Machine shops and assembly cells load round parts into lathes and fixtures with robots. They need a pneumatic three-jaw parallel gripper for the robot's wrist that centres each part and holds it from outside or in its bore. The user makes the fingers. Cells run two shifts at about six grips a minute, in fairly clean air. The robot's valve keeps its position at an emergency stop, so the air stays on.

The maker is a general machine shop building 1,000 a year. It has no wire-erosion machine, and the volume carries no moulds.

| Need | Target or limit |
|---|---|
| Payload at 5 bar, on the axis | 10 kg, with total grip at least 20 times the weight |
| Closing force per jaw at the finger face, 5 bar, greased | 750 N |
| Jaw travel | 4 mm each |
| Time for full travel | 0.15 s at most |
| Air supply | 3 to 7 bar, filtered, two M5 ports |
| Temperature | 5 to 60 °C |
| Height, without fingers | 75 mm at most |
| Circle around it, jaws open, without air fittings | 115 mm at most |
| Mass | 1.2 kg at most |
| Robot's adapter plate | Three screws evenly spaced on a 76 mm circle, either M6 from the robot's side or M5 from the gripper's front; two 5 mm dowels, opposite each other on a 75 mm circle, one of them 78° counter-clockwise from a screw, seen from the robot |
| User's fingers | Two M6 screws 16 mm apart, with a 6 mm cross key between them |
| User's slide-in magnetic switches | Groove 4.4 mm at the mouth, 5.4 mm inside, 4.6 mm deep |

**Design reasoning**

**How much piston, and how steep a wedge**

The hardest figure is 750 N at each jaw while closing. Three jaws then give 2,250 N, which is 23 times the weight of 10 kg, so the payload follows from the jaw force. Gripping in a bore needs force outward too, so the drive must be positive both ways, and one piston must move all three jaws together to centre the part.

I compare standard bores with a 20 mm rod, 5 bar and 3.5 mm of piston travel per millimetre of jaw, a slope of 15.9° from the axis. I estimate that all friction together acts like 10.1° to 15.2° more. A 50 bore pulls 825 N, or 275 N a jaw at the wedge, and leaves at most 275 / tan (15.9° + 10.1°) = 564 N, so it fails. An 80 bore has a radius of 40, and the adapter's screws sit at 38. That leaves 63: π/4 × (63² − 20²) × 0.5 = 1,400 N, or 467 N a jaw at the wedge and 1,634 N after the 3.5 ratio. To deliver 750 N the drive may lose 54% to friction.

The ratio is a trade against height. At 45° a jaw gets only 467 N. A 2.5:1 wedge would keep the gripper to 65.5 mm, but a jaw would give 620 to 750 N, and only the top of that range reaches the need. 3:1, at 69.5 mm, leaves the low end at 467 / tan (18.4° + 15.2°) = 703 N. 3.5:1 gives 467 / tan (15.9° + 15.2°) = 774 N, at 73.5 mm. At 4:1 the piston needs 16 mm instead of 14, and both the cylinder and the wedge's cavity grow by 2. That makes 77.5 mm, over the limit. So I take 3.5:1, with a 14 mm piston stroke.

**Hooks instead of cranks**

Three bell cranks could give the same ratio. At 7 bar each would press 2,288 N through a line contact that slides. A 5 mm pin on a 6 mm wide face sees about 2,370 MPa, and there are three pivots to fit.

A wedge with slanted T-slots has flat faces. The slot's floor pushes the jaw out, and its two lips pull it in. The worst place is fully closed, where only 5.8 mm of hook length engages. There 2,380 N square to the slope, over two strips of 2 × 5.8 mm, gives 103 MPa. If one jaw meets the work first and takes the whole pull, that becomes 308 MPa, which the faces still bear, as the wedge yields at about 1,200. Bending at the roots of the T-heads and lips isn't shown, and must be worked out for fatigue before release. I take the wedge. At 15.9° friction of up to 15.2° falls just short of locking, so the grip depends on air, which the brief allows at an emergency stop. With 20 mm fingers friction may act like 20.7°, and then the jaws can stay clamped after the air is gone. I can't count on that: with less friction a burst tube would still drop the part, so a pilot-operated check valve must sit directly on each port, with a way to vent the trapped air before service. Before venting, the part must be set down and the jaws driven open.

**Making the wedge without wire erosion**

The obvious wedge is case-hardened with its slots finished afterwards. We can't wire-cut them, and no grinding wheel reaches behind the lips. So I buy bar already hard, a 450 HB wear steel, turn it, hard-mill all flats and slots in one clamping, and grind the rod and head. It is softer than a case, so wear of its slots stays open. If the duty test shows too much, the wedge needs a harder bar.

The head is 9 high and runs in a 40 H7 bore on the three lobes left between its flats. The rod runs in 20 H7, on a 3.5 mm land in the partition. Both bores are needed because one jaw may meet the work first and take the whole pull sideways. I estimate 13 to 24 MPa on them at 5 bar, still to be tested.

**Jaws and their guides**

The jaws are 16MnCr5, milled, case-hardened, ground and blackened. Each has a stem in a 12 mm slot and a bar in a 24 × 7 slot above it. With a 20 mm finger, 750 N would act 42 mm from the hook when closed, a tilting moment of 31.5 N·m. The wedge's axial pull offsets part of it, and the bar, guided over about 27 mm, presses on its slot with the rest. That friction is why long fingers lose force.

The jaws run directly in the body's hard-anodised slots. Liners would add pieces and take width from the lobes. The price is sorting jaws to slots to keep the play to 0.05. The finger face is 26 × 12 over its chamfers, with the two M6 threads and the 6 mm slot. Its outer end moves from 46 to 50 from the axis.

**A body that stays under 1.2 kg**

A plain round body 100 across would weigh about 390 g more and bring the gripper to 1.5 kg. I use a three-lobed section with lobes only 27.5 high, which leaves 6 mm over the jaws' bars. Above them the body is turned to 84.5.

At 1,000 a year, about 70 m of profile, an extruded 6061-T6 section pays. It brings the flats and all four switch grooves with it, so nobody mills the grooves' undercuts. The sawn lengths are turned from both ends, milled, hard anodised and honed in the bores. Under a switch groove at least 3.9 mm of wall remains wherever there is pressure. At 7 bar it sees 0.7 × 32.5 / 3.9 = 6 MPa, ample for an alloy that yields at about 240. The thinnest wall around the cylinder is 1.0 mm, where the adapter's M6 threads and dowel holes pass the circlip groove.

**Air, piston and ends**

Both M5 ports lie on one flat. Each feeds a 2.5 mm drilling. At 100 mm/s of piston speed the air in it moves at 3,117 × 100 / 4.9 = 64 m/s, which is easy. The opening port enters a 63.8 throat above the sealing bore, so the packing never rubs on its edge. The closing port runs in under the cylinder floor and rises through it.

The piston is turned 6061-T6, 62.5 across. The rod carries it 0.25 clear of the bore, so only its packing touches. A magnet ring in a second groove works the switches. An M8 screw holds it to the rod.

A nitrile cushion on each side stands 0.5 proud of its hub. The wedge has 0.9 to spare beyond its open stop and 1.1 beyond its closed one, so the hubs touch before the wedge does.

The rear cover is a 4.4 mm aluminium disc behind a 65 mm circlip. At 7 bar it pushes with 2.3 kN, and the 2.9 mm of body behind the groove shears at under 4 MPa. Screws would need room that the adapter's holes already use. A 2.5 mm stainless plate closes the front. Packings, O-rings, magnet, circlip and screws are bought, with nitrile seals for 5 to 60 °C. The gripper itself has no cable. The user brings two air tubes and the switches.

**Threading the hooks together**

The assembly order shapes several parts:

1. Fold the rod packing into its groove.
2. Slide the greased jaws in from outside.
3. Bring the wedge in from the front on a tool in its M5 tip thread. Push each jaw in until its nose rests on the rod, 6 mm out, which puts its hook over its slot.
4. Raise the wedge. Over the last 21 mm it draws the jaws in.
5. Screw on the front plate.
6. Push in the dressed piston and tighten its screw. The hooks stop the wedge from turning.
7. Fit the cover and circlip.

For service, the circlip, cover and one screw free the piston and its packing. For the rod packing, the front plate and the wedge must come out as well.

**Check against the brief**

- Jaw force, 750 N: to be tested. With grease I estimate from 467 / tan (15.9° + 15.2°) = 774 N to 467 / tan (15.9° + 10.1°) = 957 N. The low end is only 3% over the need, and the long stroke makes the jaws 4 mm taller than a 2.5:1 wedge would, so they tilt harder. It must be measured. With 20 mm fingers friction acts like 13.9° to 20.7°, and I expect 630 to 815 N.
- Payload, 10 kg at 20 times its weight: to be tested with the force. 774 N gives 24 times, but 630 N, the low end with 20 mm fingers, only 19. The need takes 654 N. If the test shows less, the jaws must get longer guides or a slicker coating, or the buyer must be asked for shorter fingers.
- Travel: 4 mm a jaw by design, with no margin. The hook's play can take 0.1 off and the cushions' give adds a little, so it is to be tested. If it falls short, the piston must be made thinner.
- Time: 14 / 100 = 0.14 s, to be tested with the user's throttles and the check valves.
- Air and temperature: parts chosen for 3 to 7 bar and 5 to 60 °C; leakage to be tested at both ends.
- Height: met, 73.5 mm.
- Circle: met, 102.6 mm over the corners of the open jaws.
- Mass: about 1.15 kg by estimate, within the limit, but so close that it must be weighed. If the two check valves count, they may add 50 g at most.
- Adapter, fingers, ports and switch grooves: met in size; that the magnet trips the switches is to be tested. An M5 screw has only 0.1 mm of play in the 5.1 holes, whose places so far have just the general tolerance of ±0.3. Mounting from the front therefore needs a position tolerance on these holes, matched to the adapter's, and is to be tested too.
- Two-shift duty: to be tested. The jaw slots have no wipers, so chips and lost grease are the likeliest cause of wear. Wipers must be added if the slots don't last.
- Volume and tooling: met. The profile die and a steel-rule die for the cushions are the only shaped tools, and there is no mould.

The hook's play, 0.01 to 0.09 at its limits, rests on hard-milled slots held to 0.012. That is the dimension I'd watch first.

Holding the part when a tube bursts is still missed, as the model below has bare ports. The check valves have to be chosen to fit two M5 ports 28 mm apart and to pass the air for 100 mm/s, and their pilot lines and vents worked out. I won't release the gripper until that and the hooks' fatigue calculation are done and its jaw force and mass are measured.

design.py (build123d, millimetres) builds the pieces and their assembly, and ends with product, the parts list, where each made piece names the folder of its shop programs. Its other words: bodies: what moves as one, the first standing still; joins: how the copies of a body hold; joints: a tree, each at 0 in the pose drawn; flexible: thin and springy; stops: copies that meet at the end of a range; loops: pins that close a linkage; order: each copy with the way it comes from, and how far; show: about six seconds of the product at work; stands: false if it is held, hung or bolted down; mounted: what a wall, door or bench holds; along: threaded on before the wire is fixed; part_of: the larger machine; yearly: how many are made in a year; spec: the ratings, loads, sizes and flows of such a product; aside: pushed off its place meanwhile; drives: what moves each axis; tools: tool points with their payload; tolerances: datums, sizes and fits that matter, by piece.

FILE: design.py
"""Pneumatic three-jaw parallel gripper, 63 mm bore, with a wedge-hook drive."""

from math import atan, cos, degrees, pi, radians, sin, tan

from build123d import *


# ---- Motion: the gripper stands jaws down and closed
JAW_ANGLES = (-60, 60, 180)
CORNER_ANGLES = tuple(a + 60 for a in JAW_ANGLES)
JAW_STROKE = 4  # each jaw, 8 on the diameter
PISTON_STROKE = 14
SLOPE = JAW_STROKE / PISTON_STROKE
WEDGE_ANGLE = degrees(atan(SLOPE))
RATED_BAR, MOST_BAR = 5, 7

# ---- Body: an extruded three-lobed profile; its heights count from the front (jaw) face
BODY_H = 70
BODY_D = 84.5
FLAT_R = 41  # axis to each of the six flats
FLAT_ANGLE = 45  # between a flat's normal and its jaw
TIP_R = 50
TIP_HALF = (FLAT_R - TIP_R * cos(radians(FLAT_ANGLE))) / sin(radians(FLAT_ANGLE))
CORNER_R = FLAT_R / cos(radians(60 - FLAT_ANGLE))
TIP_ROUND, CORNER_ROUND = 2, 6
LOBE_H = 27.5
LOBE_FILLET = 0.8
EDGE = 0.3  # broken edges
LEAD_IN = 0.5
SEAL_LEAD_ANGLE = 20
GROOVE_W, GROOVE_MOUTH, GROOVE_DEPTH, GROOVE_LIP = 5.4, 4.4, 4.6, 1  # for slide-in cylinder switches
GROOVE_OFFSET = 5  # along the flat, toward its lobe
GROOVE_ROUND = 0.4
GROOVE_FLATS = ((-60, 1), (60, -1), (60, 1), (180, -1))  # jaw, side
STEM_W = 12
BAR_W, BAR_H, LIP_H = 24, 7, 14.5
GUIDE_TOP = LIP_H + BAR_H
GUIDE_LEAD = 0.4  # lead-in at the mouths of the T-slots

# Cylinder
BORE = 63  # H7
SEAT_D = 65
MOUTH_CHAMFER, MOUTH_DEPTH = 0.6, 1
CLIP_GROOVE_D, CLIP_GROOVE_W = 68, 2.7  # JIS B 2804, for a 65 bore
CLIP_GROOVE_TOP = BODY_H - 2.9
CLIP_GROOVE_Z = CLIP_GROOVE_TOP - CLIP_GROOVE_W
SEAT_Z = BODY_H - 10  # shoulder under the cover
SEAL_STEP = 0.4  # radial lead-in at the edges that a seal passes
FLOOR_Z = 34
ROOF_Z = 26  # underside of the partition
ROD_D = 20  # H7, the wedge's rear bearing
CAVITY_D = 40  # H7, the wedge's front bearing
RECESS_D, RECESS_DEPTH = 59, 1  # takes the front plate

# Rear mounting face: M6 from the robot's side, or M5 cap screws through from the front
MOUNT_PCD, MOUNT_THREAD, MOUNT_DRILL = 76, 6, 5.1
MOUNT_THREAD_DEPTH = 12
RELIEF_W, RELIEF_DEPTH = 9.5, 6.5  # takes the head of an ISO 4762 M5
DOWEL_PCD, DOWEL_D, DOWEL_ANGLE = 75, 5, 78  # H7, for ISO 2338 pins of 5
DOWEL_DEPTH = 5

# Ports, M5 x 0.8 for push-in fittings
PORT_ANGLE = JAW_ANGLES[0] - FLAT_ANGLE
OPEN_PORT_Z, CLOSE_PORT_Z = BODY_H - 12, BODY_H - 40
PORT_THREAD, PORT_DRILL, PORT_SINK = 5, 4.2, 0.2
PORT_THREAD_DEPTH, PORT_DRILL_DEPTH = 5, 6.5
AIRWAY_D = 2.5
THROAT_D = BORE + 2 * SEAL_STEP  # above the sealing bore, so that the piston's packing passes the opening port free
THROAT_Z = OPEN_PORT_Z - AIRWAY_D / 2 - EDGE
THROAT_EDGE = 0.1
SCALLOP_D, SCALLOP_DEPTH = 10, 0.4  # takes the burr off that port's airway and sets its edge back
SCALLOP_R = THROAT_D / 2 + SCALLOP_DEPTH - SCALLOP_D / 2
RISER_R, RISER_D = 26, 3  # from the closing port up through the floor
RISER_DEPTH = FLOOR_Z - CLOSE_PORT_Z + RISER_D / 2
DRILL_POINT = 140

# ---- Moving seals: moulded packings, named by their glands as bore x outside x height
PISTON_PACKING, PISTON_GROOVE_W = (55, BORE, 3), 3.3
ROD_PACKING, ROD_GROOVE_W = (ROD_D, 24, 2.8), 3.2  # the groove of JIS B 2406 P20
PISTON_GROOVE_D, ROD_GROOVE_D = PISTON_PACKING[0], ROD_PACKING[1]
LIP_PRESS = 0.3  # a side, by which a free lip stands into the face that it seals
ROD_SEAL_LAND = 1  # over the groove; under it the rod bears on the rest of the partition
ROD_SEAL_Z = FLOOR_Z - ROD_SEAL_LAND - ROD_GROOVE_W / 2

# ---- Static seals: O-rings as bore x cord, and their grooves
COVER_RING, COVER_GROOVE_D = (62, 1.5), 62.6
SPIGOT_RING, SPIGOT_GROOVE_D = (19.5, 1.5), 22.3
STATIC_GROOVE_W = 2

# ---- Fits: what comes off the shaft or slider; sizes and tolerances hold for the coated pieces
WEDGE_FIT = 0.03  # rod and head in the body, and the rod's end in the piston
GUIDE_FIT = 0.04  # jaws are sorted to their slots, for a play of 0.05 at most
PISTON_FIT = 0.5  # the wedge carries the piston, and only its packing touches the bore
COVER_FIT = 0.06
HOOK_FIT = 0.05
FREE_FIT = 0.4  # between faces that don't guide
OVERRUN = 0.9  # room for the wedge past a stop, where the cushion gives

# ---- Rear cover and its circlip, JIS B 2804 65 x 2.5
COVER_T, COVER_EDGE = 4.4, 0.2
CLIP_T, CLIP_BACK, CLIP_WAIST = 2.5, 5.5, 2.4
CLIP_LUG, CLIP_EYE_D, CLIP_EYE_R = 6.8, 2.5, 30.2
CLIP_GAP_ANGLE, CLIP_EYE_ANGLE, CLIP_TURN = 12.5, 18, 107

# ---- Piston: its heights count from the rod side
CUSHION_T, CUSHION_D = 1.5, 46
HUB_D, HUB_ROOT_D, HUB_H = 36, 35.4, 1  # undercut, so that the cushion can't creep off
CUSHION_GRIP = 1.3  # the cushion is stretched over the hub
PISTON_H = SEAT_Z - FLOOR_Z - PISTON_STROKE - 2 * (CUSHION_T - HUB_H)
PISTON_LAND = 1.2
PISTON_SEAL_Z = HUB_H + PISTON_LAND + PISTON_GROOVE_W / 2
MAGNET_D, MAGNET_BORE, MAGNET_H, MAGNET_SPLIT = 62, 54, 2, 1
MAGNET_GROOVE_W = 2.2
MAGNET_Z = PISTON_SEAL_Z + PISTON_LAND + (PISTON_GROOVE_W + MAGNET_GROOVE_W) / 2
SOCKET_DEPTH = 4.5  # takes the rod's end as a spigot
SPIGOT_SEAL_Z = 2
SCREW_BORE_D, SCREW_BORE_DEPTH, SCREW_HOLE_D = 15, 4.5, 8.5
PISTON_SCREW = (8, 16)  # ISO 7380
ROD_THREAD_DEPTH, ROD_DRILL, ROD_DRILL_DEPTH = 16, 6.8, 19

# ---- Wedge: a round head with three slanted flats and T-slots; the lobes between the flats run in the body's cavity.
# Its heights count from the head's tip
WEDGE_D, WEDGE_H = CAVITY_D - WEDGE_FIT, 9
WEDGE_ROD_D = ROD_D - WEDGE_FIT
ROD_FILLET = 0.5
HOOK_ROOT = ROD_D / 2 - SLOPE * (WEDGE_H + ROD_FILLET)  # axis to the slot's floor, at the tip; the floor runs out on the rod
HOOK_T, NECK_W = 3.5, 6
FACET = 8  # the slot's floor to the flat
HOOK_SLOT_W, HOOK_GAP_W = 12.5, NECK_W + FREE_FIT
HOOK_RUN = WEDGE_H / cos(radians(WEDGE_ANGLE))  # along the slope, from the head's tip to its top
FLARE_L, FLARE_ANGLE = 4, 20  # lead-in between the lips, for the jaw's neck
HANDLE_THREAD, HANDLE_THREAD_DEPTH, HANDLE_DRILL, HANDLE_DRILL_DEPTH = 5, 6, 4.2, 8  # in the tip, for the fitting and drawing tool

# ---- Master jaw: its heights count from the finger face, its lengths from the gripper's axis
JAW_PROUD = 3.5
JAW_END = TIP_R - JAW_STROKE
JAW_NOSE = 4
HOOK_L = FACET + 2  # nose to shoulder, square to the slope: the shoulder clears the wedge's flat while the hook is threaded
PAD_START = 20
KEY_W, KEY_DEPTH = 6.01, 2  # cross slot that locates the finger, the middle of 6 H8
KEY_X = (PAD_START + JAW_END) / 2
FINGER_PITCH, FINGER_THREAD, FINGER_DRILL = 16, 6, 5
FINGER_THREAD_DEPTH, FINGER_DRILL_DEPTH = 10, 13
FINGER_HOLES = (KEY_X - FINGER_PITCH / 2, KEY_X + FINGER_PITCH / 2)
JAW_CHAMFER = 0.4
UNDERCUT_W, UNDERCUT_DEPTH, UNDERCUT_START = 1, 0.3, 13  # run-out for the grinding wheel under the bar
JAW_STEM_W, JAW_BAR_W = STEM_W - GUIDE_FIT, BAR_W - FREE_FIT
HOOK_FRONT, HOOK_BACK = HOOK_FIT / 2, HOOK_T - HOOK_FIT / 2  # the T-head's faces, from the slot's floor
ROOT_R, ROOT_ANGLE = 1, 20  # round groove at each root of the T-head, where the grinding wheel runs out, and its lean from the head's back
ROOT_IN_NECK, ROOT_IN_HEAD = 0.6, 0.15  # how deep that groove cuts into each

# ---- Front plate
PLATE_T = 2.5
PLATE_D = 58
NOTCH_W, NOTCH_R, NOTCH_ROUND = 13, PAD_START - 1, 1
PLATE_PCD, PLATE_HOLE_D, PLATE_SINK_D = 47, 3.4, 6.8
PLATE_SCREW = (3, 8)  # ISO 10642
PLATE_THREAD_DEPTH, PLATE_DRILL, PLATE_DRILL_DEPTH = 7, 2.5, 9

# ---- Type label: a film on the round wall, without its print
LABEL_W, LABEL_H, LABEL_T, LABEL_DOWN = 28, 18, 0.1, 3

# ---- Heights in the product
BODY_Z = JAW_PROUD
STEP_Z = BODY_Z + RECESS_DEPTH + FREE_FIT  # where the jaws pass over the front plate
WEDGE_Z = BODY_Z + RECESS_DEPTH + OVERRUN + PISTON_STROKE
PISTON_Z = BODY_Z + FLOOR_Z + PISTON_STROKE + CUSHION_T - HUB_H
WEDGE_L = PISTON_Z + SOCKET_DEPTH - WEDGE_Z
COVER_Z = BODY_Z + SEAT_Z
PLATE_Z = BODY_Z + RECESS_DEPTH - PLATE_T
JAW_BAR_Z = BODY_Z + LIP_H + GUIDE_FIT / 2
JAW_H = BODY_Z + GUIDE_TOP - GUIDE_FIT / 2
HOOK_TOP = (JAW_H - WEDGE_Z) / cos(radians(WEDGE_ANGLE))  # along the slope, from the wedge's tip to the jaw's top
THREADING_OUT = ROD_D / 2 - JAW_NOSE  # how far a jaw stands out when its nose rests on the rod


def polar(r, angle, z=0):
    return Vector(r * cos(radians(angle)), r * sin(radians(angle)), z)


def point_depth(d):
    """Length of a drill's point."""
    return d / 2 / tan(radians(DRILL_POINT / 2))


def seal_lead(step):
    """Length of a lead-in cone that a seal passes."""
    return step / tan(radians(SEAL_LEAD_ANGLE))


def slope_plane(angle=0, tip_z=0):
    """The floor of one of the wedge's slots: x runs across it, y up the slope, z out toward the jaw."""
    return Plane(polar(HOOK_ROOT, angle, tip_z), x_dir=polar(1, angle + 90), z_dir=polar(1, angle, -SLOPE))


JAW_SLOPE = slope_plane(tip_z=WEDGE_Z)


def root_groove(side):
    """The centre of the groove at one root of a jaw's T-head: x runs up the slope, z out of the groove."""
    centre = JAW_SLOPE.from_local_coords((side * (NECK_W / 2 - ROOT_IN_NECK + ROOT_R), 0, HOOK_BACK - ROOT_IN_HEAD + ROOT_R))
    return Plane(centre, x_dir=JAW_SLOPE.y_dir, z_dir=side * JAW_SLOPE.x_dir + tan(radians(ROOT_ANGLE)) * JAW_SLOPE.z_dir)


def drilled_hole(d, depth, thread=0, thread_depth=0, sink=0):
    """A blind hole down from z = 0, with its drill point, its thread and a chamfer at the mouth."""
    mouth = (thread or d) / 2
    outline = [(0, 0), (mouth + sink, 0)] + [(mouth, -sink)] * bool(sink)
    outline += [(mouth, -thread_depth), (d / 2, -thread_depth)] * bool(thread)
    outline += [(d / 2, -depth), (0, -depth - point_depth(d))]
    with BuildPart(mode=Mode.PRIVATE) as hole:
        with BuildSketch(Plane.XZ):
            Polygon(*outline, align=None)
        revolve(axis=Axis.Z)
    return hole.part


def body_section():
    """Corners of the extruded profile, counter-clockwise, as (x, y, radius)."""
    lip, floor = FLAT_R - GROOVE_LIP, FLAT_R - GROOVE_DEPTH
    wall = [(FLAT_R, GROOVE_MOUTH / 2), (lip, GROOVE_MOUTH / 2), (lip, GROOVE_W / 2), (floor, GROOVE_W / 2)]
    groove = [(r, -t) for r, t in wall] + wall[::-1]
    corners = []
    for jaw in JAW_ANGLES:
        for side in (-1, 1):
            tip = [(Vector(TIP_R, side * TIP_HALF).rotate(Axis.Z, jaw), TIP_ROUND)]
            slot = [(Vector(r, t - side * GROOVE_OFFSET).rotate(Axis.Z, jaw + side * FLAT_ANGLE), GROOVE_ROUND * (r != lip))
                    for r, t in groove if (jaw, side) in GROOVE_FLATS]
            corners += slot + tip if side < 0 else tip + slot
        corners.append((polar(CORNER_R, jaw + 60), CORNER_ROUND))
    return [(p.X, p.Y, r) for p, r in corners]


def make_profile():
    """The extruded section with its four switch grooves."""
    section = body_section()
    with BuildSketch() as profile:
        Polygon(*[(x, y) for x, y, _ in section], align=None)
        for radius in (CORNER_ROUND, TIP_ROUND, GROOVE_ROUND):
            fillet([profile.vertices().sort_by_distance((x, y, 0))[0] for x, y, r in section if r == radius], radius)
    return profile.face()


def cylinder_profile():
    """The cylinder from its mouth down to the rod's hole, as (radius, z), without grooves."""
    return [(SEAT_D / 2 + MOUTH_CHAMFER, BODY_H), (SEAT_D / 2, BODY_H - MOUTH_DEPTH), (SEAT_D / 2, SEAT_Z),
            (THROAT_D / 2 + THROAT_EDGE, SEAT_Z), (THROAT_D / 2, SEAT_Z - seal_lead(THROAT_EDGE)), (THROAT_D / 2, THROAT_Z),
            (BORE / 2, THROAT_Z - seal_lead(SEAL_STEP)), (BORE / 2, FLOOR_Z), (ROD_D / 2 + EDGE, FLOOR_Z), (ROD_D / 2, FLOOR_Z - EDGE)]


def cavity_profile():
    """The wedge's room from the front face up to the rod's hole, as (radius, z)."""
    return [(RECESS_D / 2, 0), (RECESS_D / 2, RECESS_DEPTH), (CAVITY_D / 2 + LEAD_IN, RECESS_DEPTH),
            (CAVITY_D / 2, RECESS_DEPTH + LEAD_IN), (CAVITY_D / 2, ROOF_Z), (ROD_D / 2 + EDGE, ROOF_Z), (ROD_D / 2, ROOF_Z + EDGE)]


def mouth_flare():
    """One side of a stem slot's mouth, from outside the lobe inward, as (x, y)."""
    return [(TIP_R + 1, STEM_W / 2 + GUIDE_LEAD + 1), (TIP_R - GUIDE_LEAD, STEM_W / 2)]


def make_body():
    profile = make_profile()
    mount_hole = drilled_hole(MOUNT_DRILL, BODY_H, MOUNT_THREAD, MOUNT_THREAD_DEPTH)
    dowel_hole = drilled_hole(DOWEL_D, DOWEL_DEPTH, sink=EDGE)
    plate_hole = drilled_hole(PLATE_DRILL, PLATE_DRILL_DEPTH, PLATE_SCREW[0], PLATE_THREAD_DEPTH)
    port = drilled_hole(PORT_DRILL, PORT_DRILL_DEPTH, PORT_THREAD, PORT_THREAD_DEPTH, PORT_SINK)
    airway = drilled_hole(AIRWAY_D, FLAT_R - RISER_R)
    riser = drilled_hole(RISER_D, RISER_DEPTH)
    with BuildPart() as body:
        extrude(profile, amount=BODY_H)
        # Round wall over the lobes
        with BuildSketch(Plane.XZ) as waist:
            Polygon((BODY_D / 2, LOBE_H), (2 * TIP_R, LOBE_H), (2 * TIP_R, BODY_H), (BODY_D / 2 - EDGE, BODY_H), (BODY_D / 2, BODY_H - EDGE), align=None)
            fillet(waist.vertices().sort_by_distance((BODY_D / 2, LOBE_H, 0))[0], LOBE_FILLET)
        revolve(axis=Axis.Z, mode=Mode.SUBTRACT)
        # Cylinder, rod hole and wedge cavity, with the grooves of circlip and rod seal
        with BuildSketch(Plane.XZ):
            Polygon((0, 0), *cavity_profile(), *cylinder_profile()[::-1], (0, BODY_H), align=None)
            with Locations((0, CLIP_GROOVE_TOP)):
                Rectangle(CLIP_GROOVE_D / 2, CLIP_GROOVE_W, align=(Align.MIN, Align.MAX))
            Polygon((SEAT_D / 2, CLIP_GROOVE_Z), (SEAT_D / 2, CLIP_GROOVE_Z - seal_lead(SEAL_STEP)), (SEAT_D / 2 + SEAL_STEP, CLIP_GROOVE_Z), align=None)
            with Locations((0, ROD_SEAL_Z)):
                Rectangle(ROD_GROOVE_D / 2, ROD_GROOVE_W, align=(Align.MIN, Align.CENTER))
        revolve(axis=Axis.Z, mode=Mode.SUBTRACT)
        # T-slots of the jaws
        for angle in JAW_ANGLES:
            with BuildSketch(Plane.YZ.rotated((0, 0, angle))) as slot:
                Rectangle(STEM_W, LIP_H, align=(Align.CENTER, Align.MIN))
                with Locations((0, LIP_H)):
                    Rectangle(BAR_W, BAR_H, align=(Align.CENTER, Align.MIN))
                chamfer(slot.vertices().sort_by_distance((0, LIP_H, 0))[:2], EDGE)  # clears the root of the jaw's stem
            extrude(amount=TIP_R, mode=Mode.SUBTRACT)
            # Lead-ins at the mouth: beside the stem, and on the lips under the bar
            with BuildSketch(Plane.XY.rotated((0, 0, angle))):
                Polygon(*mouth_flare(), *[(x, -y) for x, y in mouth_flare()[::-1]], align=None)
            extrude(amount=LIP_H, mode=Mode.SUBTRACT)
            with BuildSketch(Plane.XZ.rotated((0, 0, angle))):
                Polygon((TIP_R - GUIDE_LEAD, LIP_H), (TIP_R, LIP_H - GUIDE_LEAD), (TIP_R, LIP_H), align=None)
            extrude(amount=BAR_W / 2, both=True, mode=Mode.SUBTRACT)
        # Reliefs for the heads of the through bolts
        with BuildSketch():
            with PolarLocations(MOUNT_PCD / 2 + RELIEF_W / 2, 3):
                SlotCenterToCenter(RELIEF_W, RELIEF_W)
        extrude(amount=RELIEF_DEPTH, mode=Mode.SUBTRACT)
        with Locations((0, 0, BODY_H)):
            with PolarLocations(MOUNT_PCD / 2, 3):
                add(mount_hole, mode=Mode.SUBTRACT)
            with PolarLocations(DOWEL_PCD / 2, 2, DOWEL_ANGLE):
                add(dowel_hole, mode=Mode.SUBTRACT)
        with Locations(*[Location(polar(PLATE_PCD / 2, a, RECESS_DEPTH), (180, 0, 0)) for a in CORNER_ANGLES]):
            add(plate_hole, mode=Mode.SUBTRACT)
        # The upper port opens under the cover; the lower one rises through the floor
        with Locations(*[Plane(polar(FLAT_R, PORT_ANGLE, z), z_dir=polar(1, PORT_ANGLE)) for z in (OPEN_PORT_Z, CLOSE_PORT_Z)]):
            add([port, airway], mode=Mode.SUBTRACT)
        with Locations(polar(SCALLOP_R, PORT_ANGLE, THROAT_Z)):
            Cylinder(SCALLOP_D / 2, SEAT_Z - THROAT_Z, align=(Align.CENTER, Align.CENTER, Align.MIN), mode=Mode.SUBTRACT)
        with Locations(polar(RISER_R, PORT_ANGLE, FLOOR_Z)):
            add(riser, mode=Mode.SUBTRACT)
    return body.part


def make_jaw():
    finger_hole = drilled_hole(FINGER_DRILL, FINGER_DRILL_DEPTH, FINGER_THREAD, FINGER_THREAD_DEPTH)
    with BuildPart() as jaw:
        # Bar and stem of the T; the stem steps back to pass over the front plate
        with BuildSketch(Plane.XY.offset(JAW_BAR_Z)) as bar:
            with Locations((JAW_NOSE, 0)):
                Rectangle(JAW_END - JAW_NOSE, JAW_BAR_W, align=(Align.MIN, Align.CENTER))
            chamfer(bar.vertices().group_by(Axis.X)[-1], JAW_CHAMFER)
        extrude(amount=JAW_H - JAW_BAR_Z)
        with BuildSketch(Plane.XZ):
            Polygon((JAW_NOSE, STEP_Z), (PAD_START, STEP_Z), (PAD_START, 0), (JAW_END, 0), (JAW_END, JAW_BAR_Z), (JAW_NOSE, JAW_BAR_Z), align=None)
        extrude(amount=JAW_STEM_W / 2, both=True)
        chamfer(jaw.faces().sort_by(Axis.Z)[0].edges(), JAW_CHAMFER)
        with BuildSketch(Plane.YZ.offset(JAW_END)):
            with Locations([(side * JAW_STEM_W / 2, JAW_BAR_Z) for side in (-1, 1)]):
                Rectangle(2 * UNDERCUT_DEPTH, UNDERCUT_W, align=(Align.CENTER, Align.MAX))
        extrude(amount=UNDERCUT_START - JAW_END, mode=Mode.SUBTRACT)
        # Hook: a slanted T-head with chamfered edges, on a neck that the wedge's lips pass beside
        head, neck = JAW_STEM_W / 2, NECK_W / 2
        half = [(head - JAW_CHAMFER, HOOK_FRONT), (head, HOOK_FRONT + JAW_CHAMFER), (head, HOOK_BACK), (neck, HOOK_BACK),
                (neck, HOOK_L), (BAR_W, HOOK_L), (BAR_W, -HOOK_L)]
        with BuildSketch(Plane(JAW_SLOPE.origin, x_dir=JAW_SLOPE.x_dir, z_dir=-JAW_SLOPE.y_dir)):
            Polygon(*half, *[(-y, depth) for y, depth in half[::-1]], align=None)
        extrude(amount=JAW_H, both=True, mode=Mode.SUBTRACT)
        # Round grooves at the T-head's roots, which keep their case when its back is ground
        for groove in map(root_groove, (-1, 1)):
            with BuildSketch(Plane(groove.origin, x_dir=groove.z_dir, z_dir=groove.x_dir)):
                SlotCenterPoint((ROOT_R, 0), (0, 0), 2 * ROOT_R)
            extrude(amount=JAW_H, both=True, mode=Mode.SUBTRACT)
        # Lead-ins: under the T-head for the wedge's slot, and on top of it for the body's
        with BuildSketch(Plane.XZ):
            Polygon((JAW_NOSE, STEP_Z), (JAW_NOSE + LEAD_IN, STEP_Z), (JAW_NOSE, STEP_Z + LEAD_IN), align=None)
        extrude(amount=head, both=True, mode=Mode.SUBTRACT)
        with BuildSketch(Plane.YZ.offset(JAW_NOSE)):
            for side in (-1, 1):
                Polygon(*[(side * head, STEP_Z), (side * head, STEP_Z + LEAD_IN), (side * (head - LEAD_IN), STEP_Z)][::side], align=None)
        extrude(amount=HOOK_T, mode=Mode.SUBTRACT)
        with BuildSketch(Plane(JAW_SLOPE.origin, x_dir=JAW_SLOPE.y_dir, z_dir=JAW_SLOPE.x_dir)):
            with Locations((HOOK_TOP - JAW_CHAMFER, HOOK_FRONT)):
                Polygon((0, 0), (HOOK_T, 0), (HOOK_T, HOOK_T), align=None)
        extrude(amount=head, both=True, mode=Mode.SUBTRACT)
        # Finger face: a cross slot between two threads
        with Locations((KEY_X, 0, 0)):
            Box(KEY_W, BAR_W, 2 * KEY_DEPTH, mode=Mode.SUBTRACT)
        with Locations(*[Location((x, 0, 0), (180, 0, 0)) for x in FINGER_HOLES]):
            add(finger_hole, mode=Mode.SUBTRACT)
    return jaw.part


def rod_profile():
    """The wedge's rod from its end to its root, as (radius, z)."""
    rod = WEDGE_ROD_D / 2
    return [(rod - SEAL_STEP, WEDGE_L), (rod, WEDGE_L - seal_lead(SEAL_STEP)), (rod, WEDGE_H)]


def head_profile():
    """The wedge's head from its tip to its top, as (radius, z)."""
    rim = WEDGE_D / 2
    return [(rim - EDGE, 0), (rim, EDGE), (rim, WEDGE_H - LEAD_IN), (rim - LEAD_IN, WEDGE_H)]


def lip_edge():
    """The edge of one lip of the wedge with its flare, from the tip upward, as (across, along the slope)."""
    half = HOOK_GAP_W / 2
    return [(half, -1), (half, HOOK_RUN), (half + FLARE_L * tan(radians(FLARE_ANGLE)), HOOK_RUN + FLARE_L)]


def make_wedge():
    screw_hole = drilled_hole(ROD_DRILL, ROD_DRILL_DEPTH, PISTON_SCREW[0], ROD_THREAD_DEPTH)
    handle_hole = drilled_hole(HANDLE_DRILL, HANDLE_DRILL_DEPTH, HANDLE_THREAD, HANDLE_THREAD_DEPTH)
    with BuildPart() as wedge:
        with BuildSketch(Plane.XZ) as outline:
            Polygon((0, 0), *head_profile(), *rod_profile()[::-1], (0, WEDGE_L), align=None)
            fillet(outline.vertices().sort_by_distance((*rod_profile()[-1], 0))[0], ROD_FILLET)
        revolve(axis=Axis.Z)
        # Three slanted T-slots: their floors push the jaws out, their lips pull them in
        for angle in JAW_ANGLES:
            with BuildSketch(slope_plane(angle).offset(FACET)):
                Rectangle(WEDGE_D, 4 * WEDGE_H)
            extrude(amount=WEDGE_H, mode=Mode.SUBTRACT)
            with BuildSketch(slope_plane(angle)):
                Rectangle(HOOK_SLOT_W, 4 * WEDGE_H)
            extrude(amount=HOOK_T, mode=Mode.SUBTRACT)
            with BuildSketch(slope_plane(angle)):
                Polygon(*lip_edge(), *[(-x, y) for x, y in lip_edge()[::-1]], align=None)
            extrude(amount=HOOK_L, mode=Mode.SUBTRACT)
        with Locations((0, 0, WEDGE_L)):
            add(screw_hole, mode=Mode.SUBTRACT)
        with Locations(Location((0, 0, 0), (180, 0, 0))):
            add(handle_hole, mode=Mode.SUBTRACT)
    return wedge.part


def piston_rim():
    """Half of the piston's outside, from a hub's face to the rim, as (radius, depth under that face)."""
    rim = (BORE - PISTON_FIT) / 2
    return [(HUB_D / 2, 0), (HUB_ROOT_D / 2, HUB_H), (rim - EDGE, HUB_H), (rim, HUB_H + EDGE)]


def make_piston():
    with BuildPart() as piston:
        with BuildSketch(Plane.XZ):
            Polygon((ROD_D / 2 + EDGE, 0), *piston_rim(), *[(r, PISTON_H - z) for r, z in piston_rim()[::-1]],
                    (SCREW_BORE_D / 2, PISTON_H), (SCREW_BORE_D / 2, PISTON_H - SCREW_BORE_DEPTH), (SCREW_HOLE_D / 2, PISTON_H - SCREW_BORE_DEPTH),
                    (SCREW_HOLE_D / 2, SOCKET_DEPTH), (ROD_D / 2, SOCKET_DEPTH), (ROD_D / 2, EDGE), align=None)
            for root, z, width in ((PISTON_GROOVE_D, PISTON_SEAL_Z, PISTON_GROOVE_W), (MAGNET_BORE, MAGNET_Z, MAGNET_GROOVE_W)):
                with Locations((root / 2, z)):
                    Rectangle(BORE, width, align=(Align.MIN, Align.CENTER), mode=Mode.SUBTRACT)
            with Locations((0, SPIGOT_SEAL_Z)):
                Rectangle(SPIGOT_GROOVE_D / 2, STATIC_GROOVE_W, align=(Align.MIN, Align.CENTER), mode=Mode.SUBTRACT)
        revolve(axis=Axis.Z)
    return piston.part


def make_cover():
    with BuildPart() as cover:
        with BuildSketch():
            Circle((SEAT_D - COVER_FIT) / 2)
        extrude(amount=COVER_T)
        chamfer(cover.edges().filter_by(GeomType.CIRCLE), COVER_EDGE)
        with BuildSketch(Plane.XZ):
            with Locations((COVER_GROOVE_D / 2, COVER_T / 2)):
                Rectangle(SEAT_D, STATIC_GROOVE_W, align=(Align.MIN, Align.CENTER))
        revolve(axis=Axis.Z, mode=Mode.SUBTRACT)
    return cover.part


def make_front_plate():
    with BuildPart() as plate:
        with BuildSketch():
            Circle(PLATE_D / 2)
            with PolarLocations(NOTCH_R, 3, JAW_ANGLES[0]):
                RectangleRounded(PLATE_D, NOTCH_W, NOTCH_ROUND, align=(Align.MIN, Align.CENTER), mode=Mode.SUBTRACT)
        extrude(amount=PLATE_T)
        with Locations(*[Location(polar(PLATE_PCD / 2, a), (180, 0, 0)) for a in CORNER_ANGLES]):
            CounterSinkHole(PLATE_HOLE_D / 2, PLATE_SINK_D / 2, counter_sink_angle=90)
    return plate.part


def make_cushion():
    with BuildPart() as cushion:
        with BuildSketch():
            Circle(CUSHION_D / 2)
            Circle((HUB_D - CUSHION_GRIP) / 2, mode=Mode.SUBTRACT)
        extrude(amount=CUSHION_T)
    return cushion.part


def make_magnet():
    with BuildPart() as magnet:
        with BuildSketch():
            Circle(MAGNET_D / 2)
            Circle(MAGNET_BORE / 2, mode=Mode.SUBTRACT)
            Rectangle(MAGNET_D, MAGNET_SPLIT, align=(Align.MIN, Align.CENTER), mode=Mode.SUBTRACT)
        extrude(amount=MAGNET_H / 2, both=True)
    return magnet.part


def make_circlip():
    """Internal circlip as it sits in its groove, the gap toward +x."""
    outer = CLIP_GROOVE_D / 2
    eyes = [polar(CLIP_EYE_R, side * CLIP_EYE_ANGLE) for side in (-1, 1)]
    with BuildPart() as clip:
        with BuildSketch() as ring:
            Circle(outer)
            with Locations(((CLIP_BACK - CLIP_WAIST) / 2, 0)):
                Circle(outer - (CLIP_BACK + CLIP_WAIST) / 2, mode=Mode.SUBTRACT)
            with Locations(eyes):
                Circle(CLIP_EYE_R - outer + CLIP_LUG)
            roots = [v for v in ring.vertices() if abs(v.Y) > eyes[1].Y + 1]
            fillet(roots, CLIP_LUG / 2)
            Polygon((0, 0), polar(SEAT_D, -CLIP_GAP_ANGLE), polar(SEAT_D, CLIP_GAP_ANGLE), align=None, mode=Mode.SUBTRACT)
            with Locations(eyes):
                Circle(CLIP_EYE_D / 2, mode=Mode.SUBTRACT)
        extrude(amount=CLIP_T)
    return clip.part


def make_o_ring(bore, cord):
    with BuildPart() as ring:
        Torus((bore + cord) / 2, cord / 2)
    return ring.part


def make_piston_packing():
    """Double-acting packing: a root bead, a slim waist, and two sealing beads with a grease pocket between them."""
    root, wall, half = (size / 2 for size in PISTON_PACKING)
    bead, waist = wall + LIP_PRESS, (root + wall) / 2
    side = [(root, half / 2), (root + half / 2, half), (waist, 0.6 * half), (wall - half / 2, half), (bead, 0.65 * half), (bead, 0.35 * half)]
    with BuildPart() as packing:
        with BuildSketch(Plane.XZ):
            Polygon(*[(r, -z) for r, z in side], (wall - LIP_PRESS, 0), *side[::-1], align=None)
        revolve(axis=Axis.Z)
    return packing.part


def make_rod_packing():
    """Y-section packing, its two lips toward the air."""
    rod, wall, half = (size / 2 for size in ROD_PACKING)
    middle, width = (rod + wall) / 2, (wall - rod) / 2
    side = [(0.9 * width, -half), (0.9 * width, 0), (width + LIP_PRESS, 0.8 * half), (0.7 * width, half), (0.2 * width, 0)]
    with BuildPart() as packing:
        with BuildSketch(Plane.XZ):
            Polygon(*[(middle + r, z) for r, z in side], *[(middle - r, z) for r, z in side[::-1]], align=None)
        revolve(axis=Axis.Z)
    return packing.part


def make_piston_screw():
    """ISO 7380 button head screw."""
    (d, length), head_d, head_h, brim, key, key_depth = PISTON_SCREW, 14, 4.4, 0.7, 5, 2.6
    with BuildPart() as screw:
        with BuildSketch(Plane.XZ):
            with BuildLine():
                Polyline((0.4 * d, head_h), (0, head_h), (0, -length), (0.4 * d, -length), (d / 2, 0.1 * d - length), (d / 2, 0), (head_d / 2, 0), (head_d / 2, brim))
                RadiusArc((head_d / 2, brim), (0.4 * d, head_h), -d)
            make_face()
        revolve(axis=Axis.Z)
        with BuildSketch(Plane.XY.offset(head_h)):
            RegularPolygon(key / 2, 6, major_radius=False)
        extrude(amount=-key_depth, mode=Mode.SUBTRACT)
    return screw.part


def make_plate_screw():
    """ISO 10642 countersunk screw."""
    (d, length), key, key_depth = PLATE_SCREW, 2, 1.1
    head = 2.24 * d / 2
    with BuildPart() as screw:
        with BuildSketch(Plane.XZ):
            Polygon((0, -length), (0.4 * d, -length), (d / 2, 0.1 * d - length), (d / 2, d / 2 - head), (head, 0), (0, 0), align=None)
        revolve(axis=Axis.Z)
        with BuildSketch():
            RegularPolygon(key / 2, 6, major_radius=False)
        extrude(amount=-key_depth, mode=Mode.SUBTRACT)
    return screw.part


def make_label():
    span = degrees(LABEL_W / (BODY_D / 2))
    with BuildPart() as label:
        with BuildSketch(Plane.XZ.rotated((0, 0, -span / 2))):
            with Locations((BODY_D / 2, 0)):
                Rectangle(LABEL_T, LABEL_H, align=(Align.MIN, Align.MAX))
        revolve(axis=Axis.Z, revolution_arc=span)
    return label.part


if __name__ == "__main__":
    jaw, cushion, plate_screw = make_jaw(), make_cushion(), make_plate_screw()
    screw_z = PLATE_Z + (PLATE_SINK_D - 2.24 * PLATE_SCREW[0]) / 2
    assembly = Compound(children=[
        Location((0, 0, BODY_Z)) * make_body(),  # Body-1
        *[Location((0, 0, 0), (0, 0, a)) * jaw for a in JAW_ANGLES],  # Master jaw
        Location((0, 0, WEDGE_Z)) * make_wedge(),  # Wedge-1
        Location((0, 0, PISTON_Z)) * make_piston(),  # Piston-1
        Location((0, 0, PISTON_Z + PISTON_SEAL_Z)) * make_piston_packing(),  # Piston seal-1
        Location((0, 0, PISTON_Z + MAGNET_Z)) * make_magnet(),  # Magnet ring-1
        *[Location((0, 0, PISTON_Z + z)) * cushion for z in (HUB_H - CUSHION_T, PISTON_H - HUB_H)],  # Cushion
        Location((0, 0, PISTON_Z + SPIGOT_SEAL_Z)) * make_o_ring(*SPIGOT_RING),  # Spigot O-ring-1
        Location((0, 0, PISTON_Z + PISTON_H - SCREW_BORE_DEPTH)) * make_piston_screw(),  # Piston screw, thread lock-1
        Location((0, 0, BODY_Z + ROD_SEAL_Z)) * make_rod_packing(),  # Rod seal-1
        Location((0, 0, COVER_Z)) * make_cover(),  # Rear cover-1
        Location((0, 0, COVER_Z + COVER_T / 2)) * make_o_ring(*COVER_RING),  # Cover O-ring-1
        Location((0, 0, COVER_Z + COVER_T), (0, 0, CLIP_TURN)) * make_circlip(),  # Circlip-1
        Location((0, 0, PLATE_Z)) * make_front_plate(),  # Front plate-1
        *[Location(polar(PLATE_PCD / 2, a, screw_z), (180, 0, 0)) * plate_screw for a in CORNER_ANGLES],  # Plate screw, thread lock
        Location((0, 0, BODY_Z + BODY_H - LABEL_DOWN), (0, 0, JAW_ANGLES[0])) * make_label(),  # Label-1
    ])

JAWS = [f"Master jaw-{n}" for n in (1, 2, 3)]
PLATE_SCREWS = [f"Plate screw, thread lock-{n}" for n in (1, 2, 3)]
PULL = round(pi / 4 * (BORE**2 - ROD_D**2) * RATED_BAR / 10)  # N, closing
JAW_FORCE = 750  # N a jaw at its finger face, at the rated pressure and well greased; 630 to 815 on a finger of 20
TOP_FORCE = 960  # N, the same with the least friction, for the strength
SLOT_BAND, HEAD_BAND = 0.012, 0.008  # plus or minus, on each working face of the wedge's slots and of a jaw's T-head


def hook_faces(slope, front, back):
    """A point on each working face of a hook: the one that pushes, and the two that pull."""
    return [slope.from_local_coords((x, HOOK_RUN / 2, depth)) for x, depth in ((0, front), (-0.75 * NECK_W, back), (0.75 * NECK_W, back))]


def o_ring(size):
    return {"bought": "ORING {}x{}".format(*size), "material": "rubber NBR", "finish": "black rubber"}


product = {
    "name": "Pneumatic three-jaw parallel gripper, 63 mm bore",
    "yearly": 1000,
    "pieces": {
        "Body": {"folder": "body", "material": "aluminium 6061-T6", "finish": "#524d3b anodised aluminium"},
        "Master jaw": {"folder": "master_jaw", "material": "case-hardening steel 16MnCr5", "finish": "blackened steel"},
        "Wedge": {"folder": "wedge", "material": "wear steel 450 HB", "finish": "steel"},
        "Piston": {"folder": "piston", "material": "aluminium 6061-T6", "finish": "anodised aluminium"},
        "Rear cover": {"folder": "rear_cover", "material": "aluminium 6061-T6", "finish": "anodised aluminium"},
        "Front plate": {"folder": "front_plate", "material": "stainless steel 304", "finish": "stainless steel"},
        "Cushion": {"folder": "cushion", "material": "rubber NBR", "finish": "#c8a050 rubber"},
        "Piston seal": {"bought": "double-acting pneumatic piston packing {} x {} x {}, twin lip seal".format(*PISTON_PACKING), "material": "rubber NBR", "finish": "black rubber", "grams": 2.3},
        "Rod seal": {"bought": "pneumatic rod packing {} x {} x {}, Y-section lip seal".format(*ROD_PACKING), "material": "rubber NBR", "finish": "black rubber", "grams": 0.4},
        "Cover O-ring": o_ring(COVER_RING),
        "Spigot O-ring": o_ring(SPIGOT_RING),
        # The material named is only the binder of the magnet powder
        "Magnet ring": {"bought": f"split rubber-bonded neodymium magnet ring {MAGNET_D} x {MAGNET_BORE} x {MAGNET_H}, magnetised axially", "material": "rubber NBR", "finish": "#4a3c34 rubber", "grams": 7},
        "Circlip": {"bought": "internal circlip JIS B 2804 65 x 2.5, nickel plated", "material": "spring steel", "finish": "nickel", "grams": 17, "flexible": True},
        "Piston screw, thread lock": {"bought": "ISO7380 M{}x{}".format(*PISTON_SCREW)},
        "Plate screw, thread lock": {"bought": "ISO10642 M{}x{}".format(*PLATE_SCREW)},
        "Label": {"bought": "self-adhesive polyester label 28 x 18, blank", "material": "PET", "finish": "white plastic", "grams": 0.1, "flexible": True},
    },
    "bodies": {
        "frame": ["Body-1"],
        "piston": ["Wedge-1", "Piston-1", "Piston seal-1", "Magnet ring-1", "Cushion-1", "Cushion-2", "Spigot O-ring-1", "Piston screw, thread lock-1"],
        **{f"jaw {n}": [name] for n, name in enumerate(JAWS, 1)},
    },
    # The circlip is squeezed by pliers and springs into its groove; each cushion is stretched over an undercut hub
    "joins": [["Label-1", "Body-1", "glue"], ["Circlip-1", "Body-1", "snap"], ["Cushion-1", "Piston-1", "press"], ["Cushion-2", "Piston-1", "press"]],
    "joints": [
        {"name": "piston", "type": "slide", "on": "frame", "moves": "piston", "at": [0, 0, BODY_Z + ROD_SEAL_Z], "axis": [0, 0, -1], "range": [0, PISTON_STROKE]},
        *[{"name": f"jaw {n}", "type": "slide", "on": "frame", "moves": f"jaw {n}", "at": polar(KEY_X, a, JAW_BAR_Z + BAR_H / 2), "axis": polar(1, a), "range": [0, JAW_STROKE]}
          for n, a in enumerate(JAW_ANGLES, 1)],
    ],
    "loops": [{"between": ["piston", f"jaw {n}"], "type": "slot", "at": JAW_SLOPE.from_local_coords((0, WEDGE_H / 3, HOOK_T / 2)).rotate(Axis.Z, a),
               "axis": polar(1, a + 90), "along": JAW_SLOPE.y_dir.rotate(Axis.Z, a)} for n, a in enumerate(JAW_ANGLES, 1)],
    "stops": [{"joint": "piston", "at": 0, "between": ["Cushion-2", "Rear cover-1"]},
              {"joint": "piston", "at": PISTON_STROKE, "between": ["Cushion-1", "Body-1"]}],
    # Supply: air at 3 to 7 bar from the robot's 5/2 valve, to the two M5 ports. The unit has no electrics;
    # its magnet ring trips the cylinder switches that the user slides into the grooves.
    # The forces are those of closing; opening is a ninth stronger, and the user's throttles set the speed
    "drives": [{"joint": "piston", "by": ["Body-1", "Piston-1"], "rated": PULL, "peak": round(PULL * MOST_BAR / RATED_BAR), "speed": 100}],
    # The payload is rated at 5 bar, as a twentieth of the three jaws' grip, and falls with the pressure and the fingers' length.
    # The work is held by all three jaws, on the axis between the user's fingers
    "tools": [{"on": JAWS[0], "at": polar(KEY_X, JAW_ANGLES[0], KEY_DEPTH), "payload_kg": 10}],
    # Seals and cushions are folded or stretched into place, and the magnet ring is opened at its split
    "order": [
        {"put": ["Body-1"]},
        {"put": ["Rod seal-1"], "from": [0, 0, 1], "travel": 45},
        *[{"put": [name], "from": polar(1, a), "travel": TIP_R} for name, a in zip(JAWS, JAW_ANGLES)],
        # The jaws are left standing out, and the wedge goes in on its tool until the rod is piloted in its hole. Each jaw is pushed
        # against the rod, which sets its T-head over the slot. The wedge rises straight until its lips meet the heads, and from
        # there it draws the jaws in as it does in use.
        {"put": ["Wedge-1"], "from": [0, 0, -1], "travel": 55,
         "aside": {"Wedge-1": [0, 0, -THREADING_OUT / SLOPE], **{name: polar(THREADING_OUT, a) for name, a in zip(JAWS, JAW_ANGLES)}}},
        # The front plate keeps the wedge in while the piston is pushed onto it
        {"put": ["Front plate-1"], "from": [0, 0, -1], "travel": 10},
        {"put": PLATE_SCREWS, "from": [0, 0, -1], "travel": 15},
        {"group": "piston", "steps": [
            {"put": ["Piston-1"]},
            {"put": ["Spigot O-ring-1"], "from": [0, 0, -1], "travel": 10},
            {"put": ["Magnet ring-1"], "from": [0, 0, 1], "travel": 10},
            {"put": ["Piston seal-1"], "from": [0, 0, -1], "travel": 10},
            {"put": ["Cushion-1"], "from": [0, 0, -1], "travel": 10},
            {"put": ["Cushion-2"], "from": [0, 0, 1], "travel": 10}]},
        {"put": ["@piston"], "from": [0, 0, 1], "travel": 30},
        {"put": ["Piston screw, thread lock-1"], "from": [0, 0, 1], "travel": 35},
        {"group": "cover", "steps": [{"put": ["Rear cover-1"]}, {"put": ["Cover O-ring-1"], "from": [0, 0, -1], "travel": 10}]},
        {"put": ["@cover"], "from": [0, 0, 1], "travel": 15},
        {"put": ["Circlip-1"], "from": [0, 0, 1], "travel": 10},
        {"put": ["Label-1"], "from": polar(1, JAW_ANGLES[0]), "travel": 15},
    ],
    "show": [{"move": {"piston": stroke}, "seconds": seconds} for stroke, seconds in ((PISTON_STROKE, 1.2), (0, 1.2), (PISTON_STROKE, 0.8), (0, 0.8), (PISTON_STROKE, 1), (0, 1))],
    "stands": False,
    "mounted": ["Body-1"],
    "part_of": "industrial robot",
    # The bands on the hook faces take in their slope and index too: the hook's play is 0.01 to 0.09. The circlip's is 0.03 to 0.37.
    "tolerances": {
        "Body": {"general": "ISO 2768-mK", "datums": [polar(MOUNT_PCD / 2, JAW_ANGLES[0], BODY_H), (CAVITY_D / 2, 0, ROOF_Z / 2)], "features": [
            {"at": (CAVITY_D / 2, 0, ROOF_Z / 2), "size": "H7", "ra": 0.8},
            {"at": (ROD_D / 2, 0, ROOF_Z + 2), "size": "H7", "position": 0.02, "ra": 0.8},
            {"at": (ROD_GROOVE_D / 2, 0, ROD_SEAL_Z), "size": "H9", "ra": 1.6},
            {"at": (BORE / 2, 0, FLOOR_Z + PISTON_STROKE), "size": "H7", "position": 0.05, "ra": 0.4},
            {"at": (SEAT_D / 2, 0, SEAT_Z + COVER_T / 2), "size": "H8", "ra": 1.6},
            {"at": ((SEAT_D + THROAT_D) / 4, 0, SEAT_Z), "place": 0.03},
            {"at": ((SEAT_D + CLIP_GROOVE_D) / 4, 0, CLIP_GROOVE_TOP), "place": 0.03},
            {"at": ((SEAT_D + CLIP_GROOVE_D) / 4, 0, CLIP_GROOVE_Z), "place": 0.05},
            *[{"at": polar(DOWEL_PCD / 2, DOWEL_ANGLE + a, BODY_H - DOWEL_DEPTH / 2), "d": DOWEL_D, "size": "H7", "position": 0.05} for a in (0, 180)],
            *[{"at": Vector(KEY_X, side * STEM_W / 2, LIP_H / 2).rotate(Axis.Z, a), "place": 0.015} for a in JAW_ANGLES for side in (-1, 1)],
            *[{"at": Vector(KEY_X, (STEM_W + BAR_W) / 4, z).rotate(Axis.Z, a), "place": 0.015} for a in JAW_ANGLES for z in (LIP_H, GUIDE_TOP)]]},
        "Master jaw": {"general": "ISO 2768-fH", "datums": [(KEY_X, 0, JAW_H), (KEY_X, JAW_STEM_W / 2, LIP_H), (KEY_X - KEY_W / 2, 0, KEY_DEPTH / 2)], "features": [
            {"at": (KEY_X, -JAW_STEM_W / 2, LIP_H), "place": 0.005},
            {"at": (KEY_X, (STEM_W + BAR_W) / 4, JAW_BAR_Z), "place": 0.005},
            {"at": (KEY_X + KEY_W / 2, 0, KEY_DEPTH / 2), "place": 0.009},
            *[{"at": at, "place": HEAD_BAND, "ra": 0.4} for at in hook_faces(JAW_SLOPE, HOOK_FRONT, HOOK_BACK)]]},
        "Piston": {"general": "ISO 2768-fH", "datums": [(0, (ROD_D + SCREW_HOLE_D) / 4, SOCKET_DEPTH), (ROD_D / 2, 0, SOCKET_DEPTH - 1)], "features": [
            {"at": (ROD_D / 2, 0, SOCKET_DEPTH - 1), "size": "H7"},
            {"at": (SPIGOT_GROOVE_D / 2, 0, SPIGOT_SEAL_Z), "size": "H9", "ra": 1.6},
            {"at": ((BORE - PISTON_FIT) / 2, 0, HUB_H + PISTON_LAND / 2), "size": "h9", "position": 0.03},
            {"at": (PISTON_GROOVE_D / 2, 0, PISTON_SEAL_Z), "size": "h9", "position": 0.03, "ra": 0.8}]},
        "Rear cover": {"general": "ISO 2768-fH", "datums": [(0, 0, 0), ((SEAT_D - COVER_FIT) / 2, 0, COVER_T / 6)], "features": [
            {"at": (0, 0, COVER_T), "place": 0.03},
            {"at": ((SEAT_D - COVER_FIT) / 2, 0, COVER_T / 6), "size": "h8"},
            {"at": (COVER_GROOVE_D / 2, 0, COVER_T / 2), "size": "h9", "ra": 1.6}]},
        "Wedge": {"general": "ISO 2768-fH", "datums": [(0, (ROD_D + PISTON_SCREW[0]) / 4, WEDGE_L), (0, WEDGE_ROD_D / 2, WEDGE_H + PISTON_STROKE)], "features": [
            {"at": (0, WEDGE_ROD_D / 2, WEDGE_H + PISTON_STROKE), "size": "h6", "ra": 0.4},
            {"at": (WEDGE_D / 2, 0, WEDGE_H / 2), "size": "h6", "position": 0.01, "ra": 0.4},
            *[{"at": at, "place": SLOT_BAND, "ra": 0.8} for a in JAW_ANGLES for at in hook_faces(slope_plane(a), 0, HOOK_T)]]},
    },
    "spec": {
        "grams": 1150,
        "size": [None, None, BODY_Z + BODY_H],
        "celsius": [5, 60],
        "mates": [["Body-1", f"PCD {MOUNT_PCD}"], ["Body-1", f"M{MOUNT_THREAD}"], ["Body-1", f"M{PORT_THREAD}"], [JAWS[0], f"M{FINGER_THREAD}"]],
        "work": [{"drive": "piston", "by": "fluid", "out": "jaw 1", "travel": JAW_STROKE, "newtons": JAW_FORCE, "rated": round(PULL / 3)}],
        "loads": [{"in": "Body-1", "bar": MOST_BAR}, *[{"on": name, "newtons": round(TOP_FORCE * MOST_BAR / RATED_BAR), "way": polar(1, a), "at": polar(KEY_X, a, KEY_DEPTH)} for name, a in zip(JAWS, JAW_ANGLES)]],
        # Each passage ends in its side of the cylinder, and both fills and exhausts it
        "flows": [{"of": "air", "bar": MOST_BAR, "bore": 2, "in": polar(FLAT_R - 1, PORT_ANGLE, BODY_Z + port), "out": polar(RISER_R, PORT_ANGLE, room)}
                  for port, room in ((OPEN_PORT_Z, COVER_Z - CUSHION_T / 2), (CLOSE_PORT_Z, BODY_Z + FLOOR_Z + CUSHION_T / 2))],
    },
}
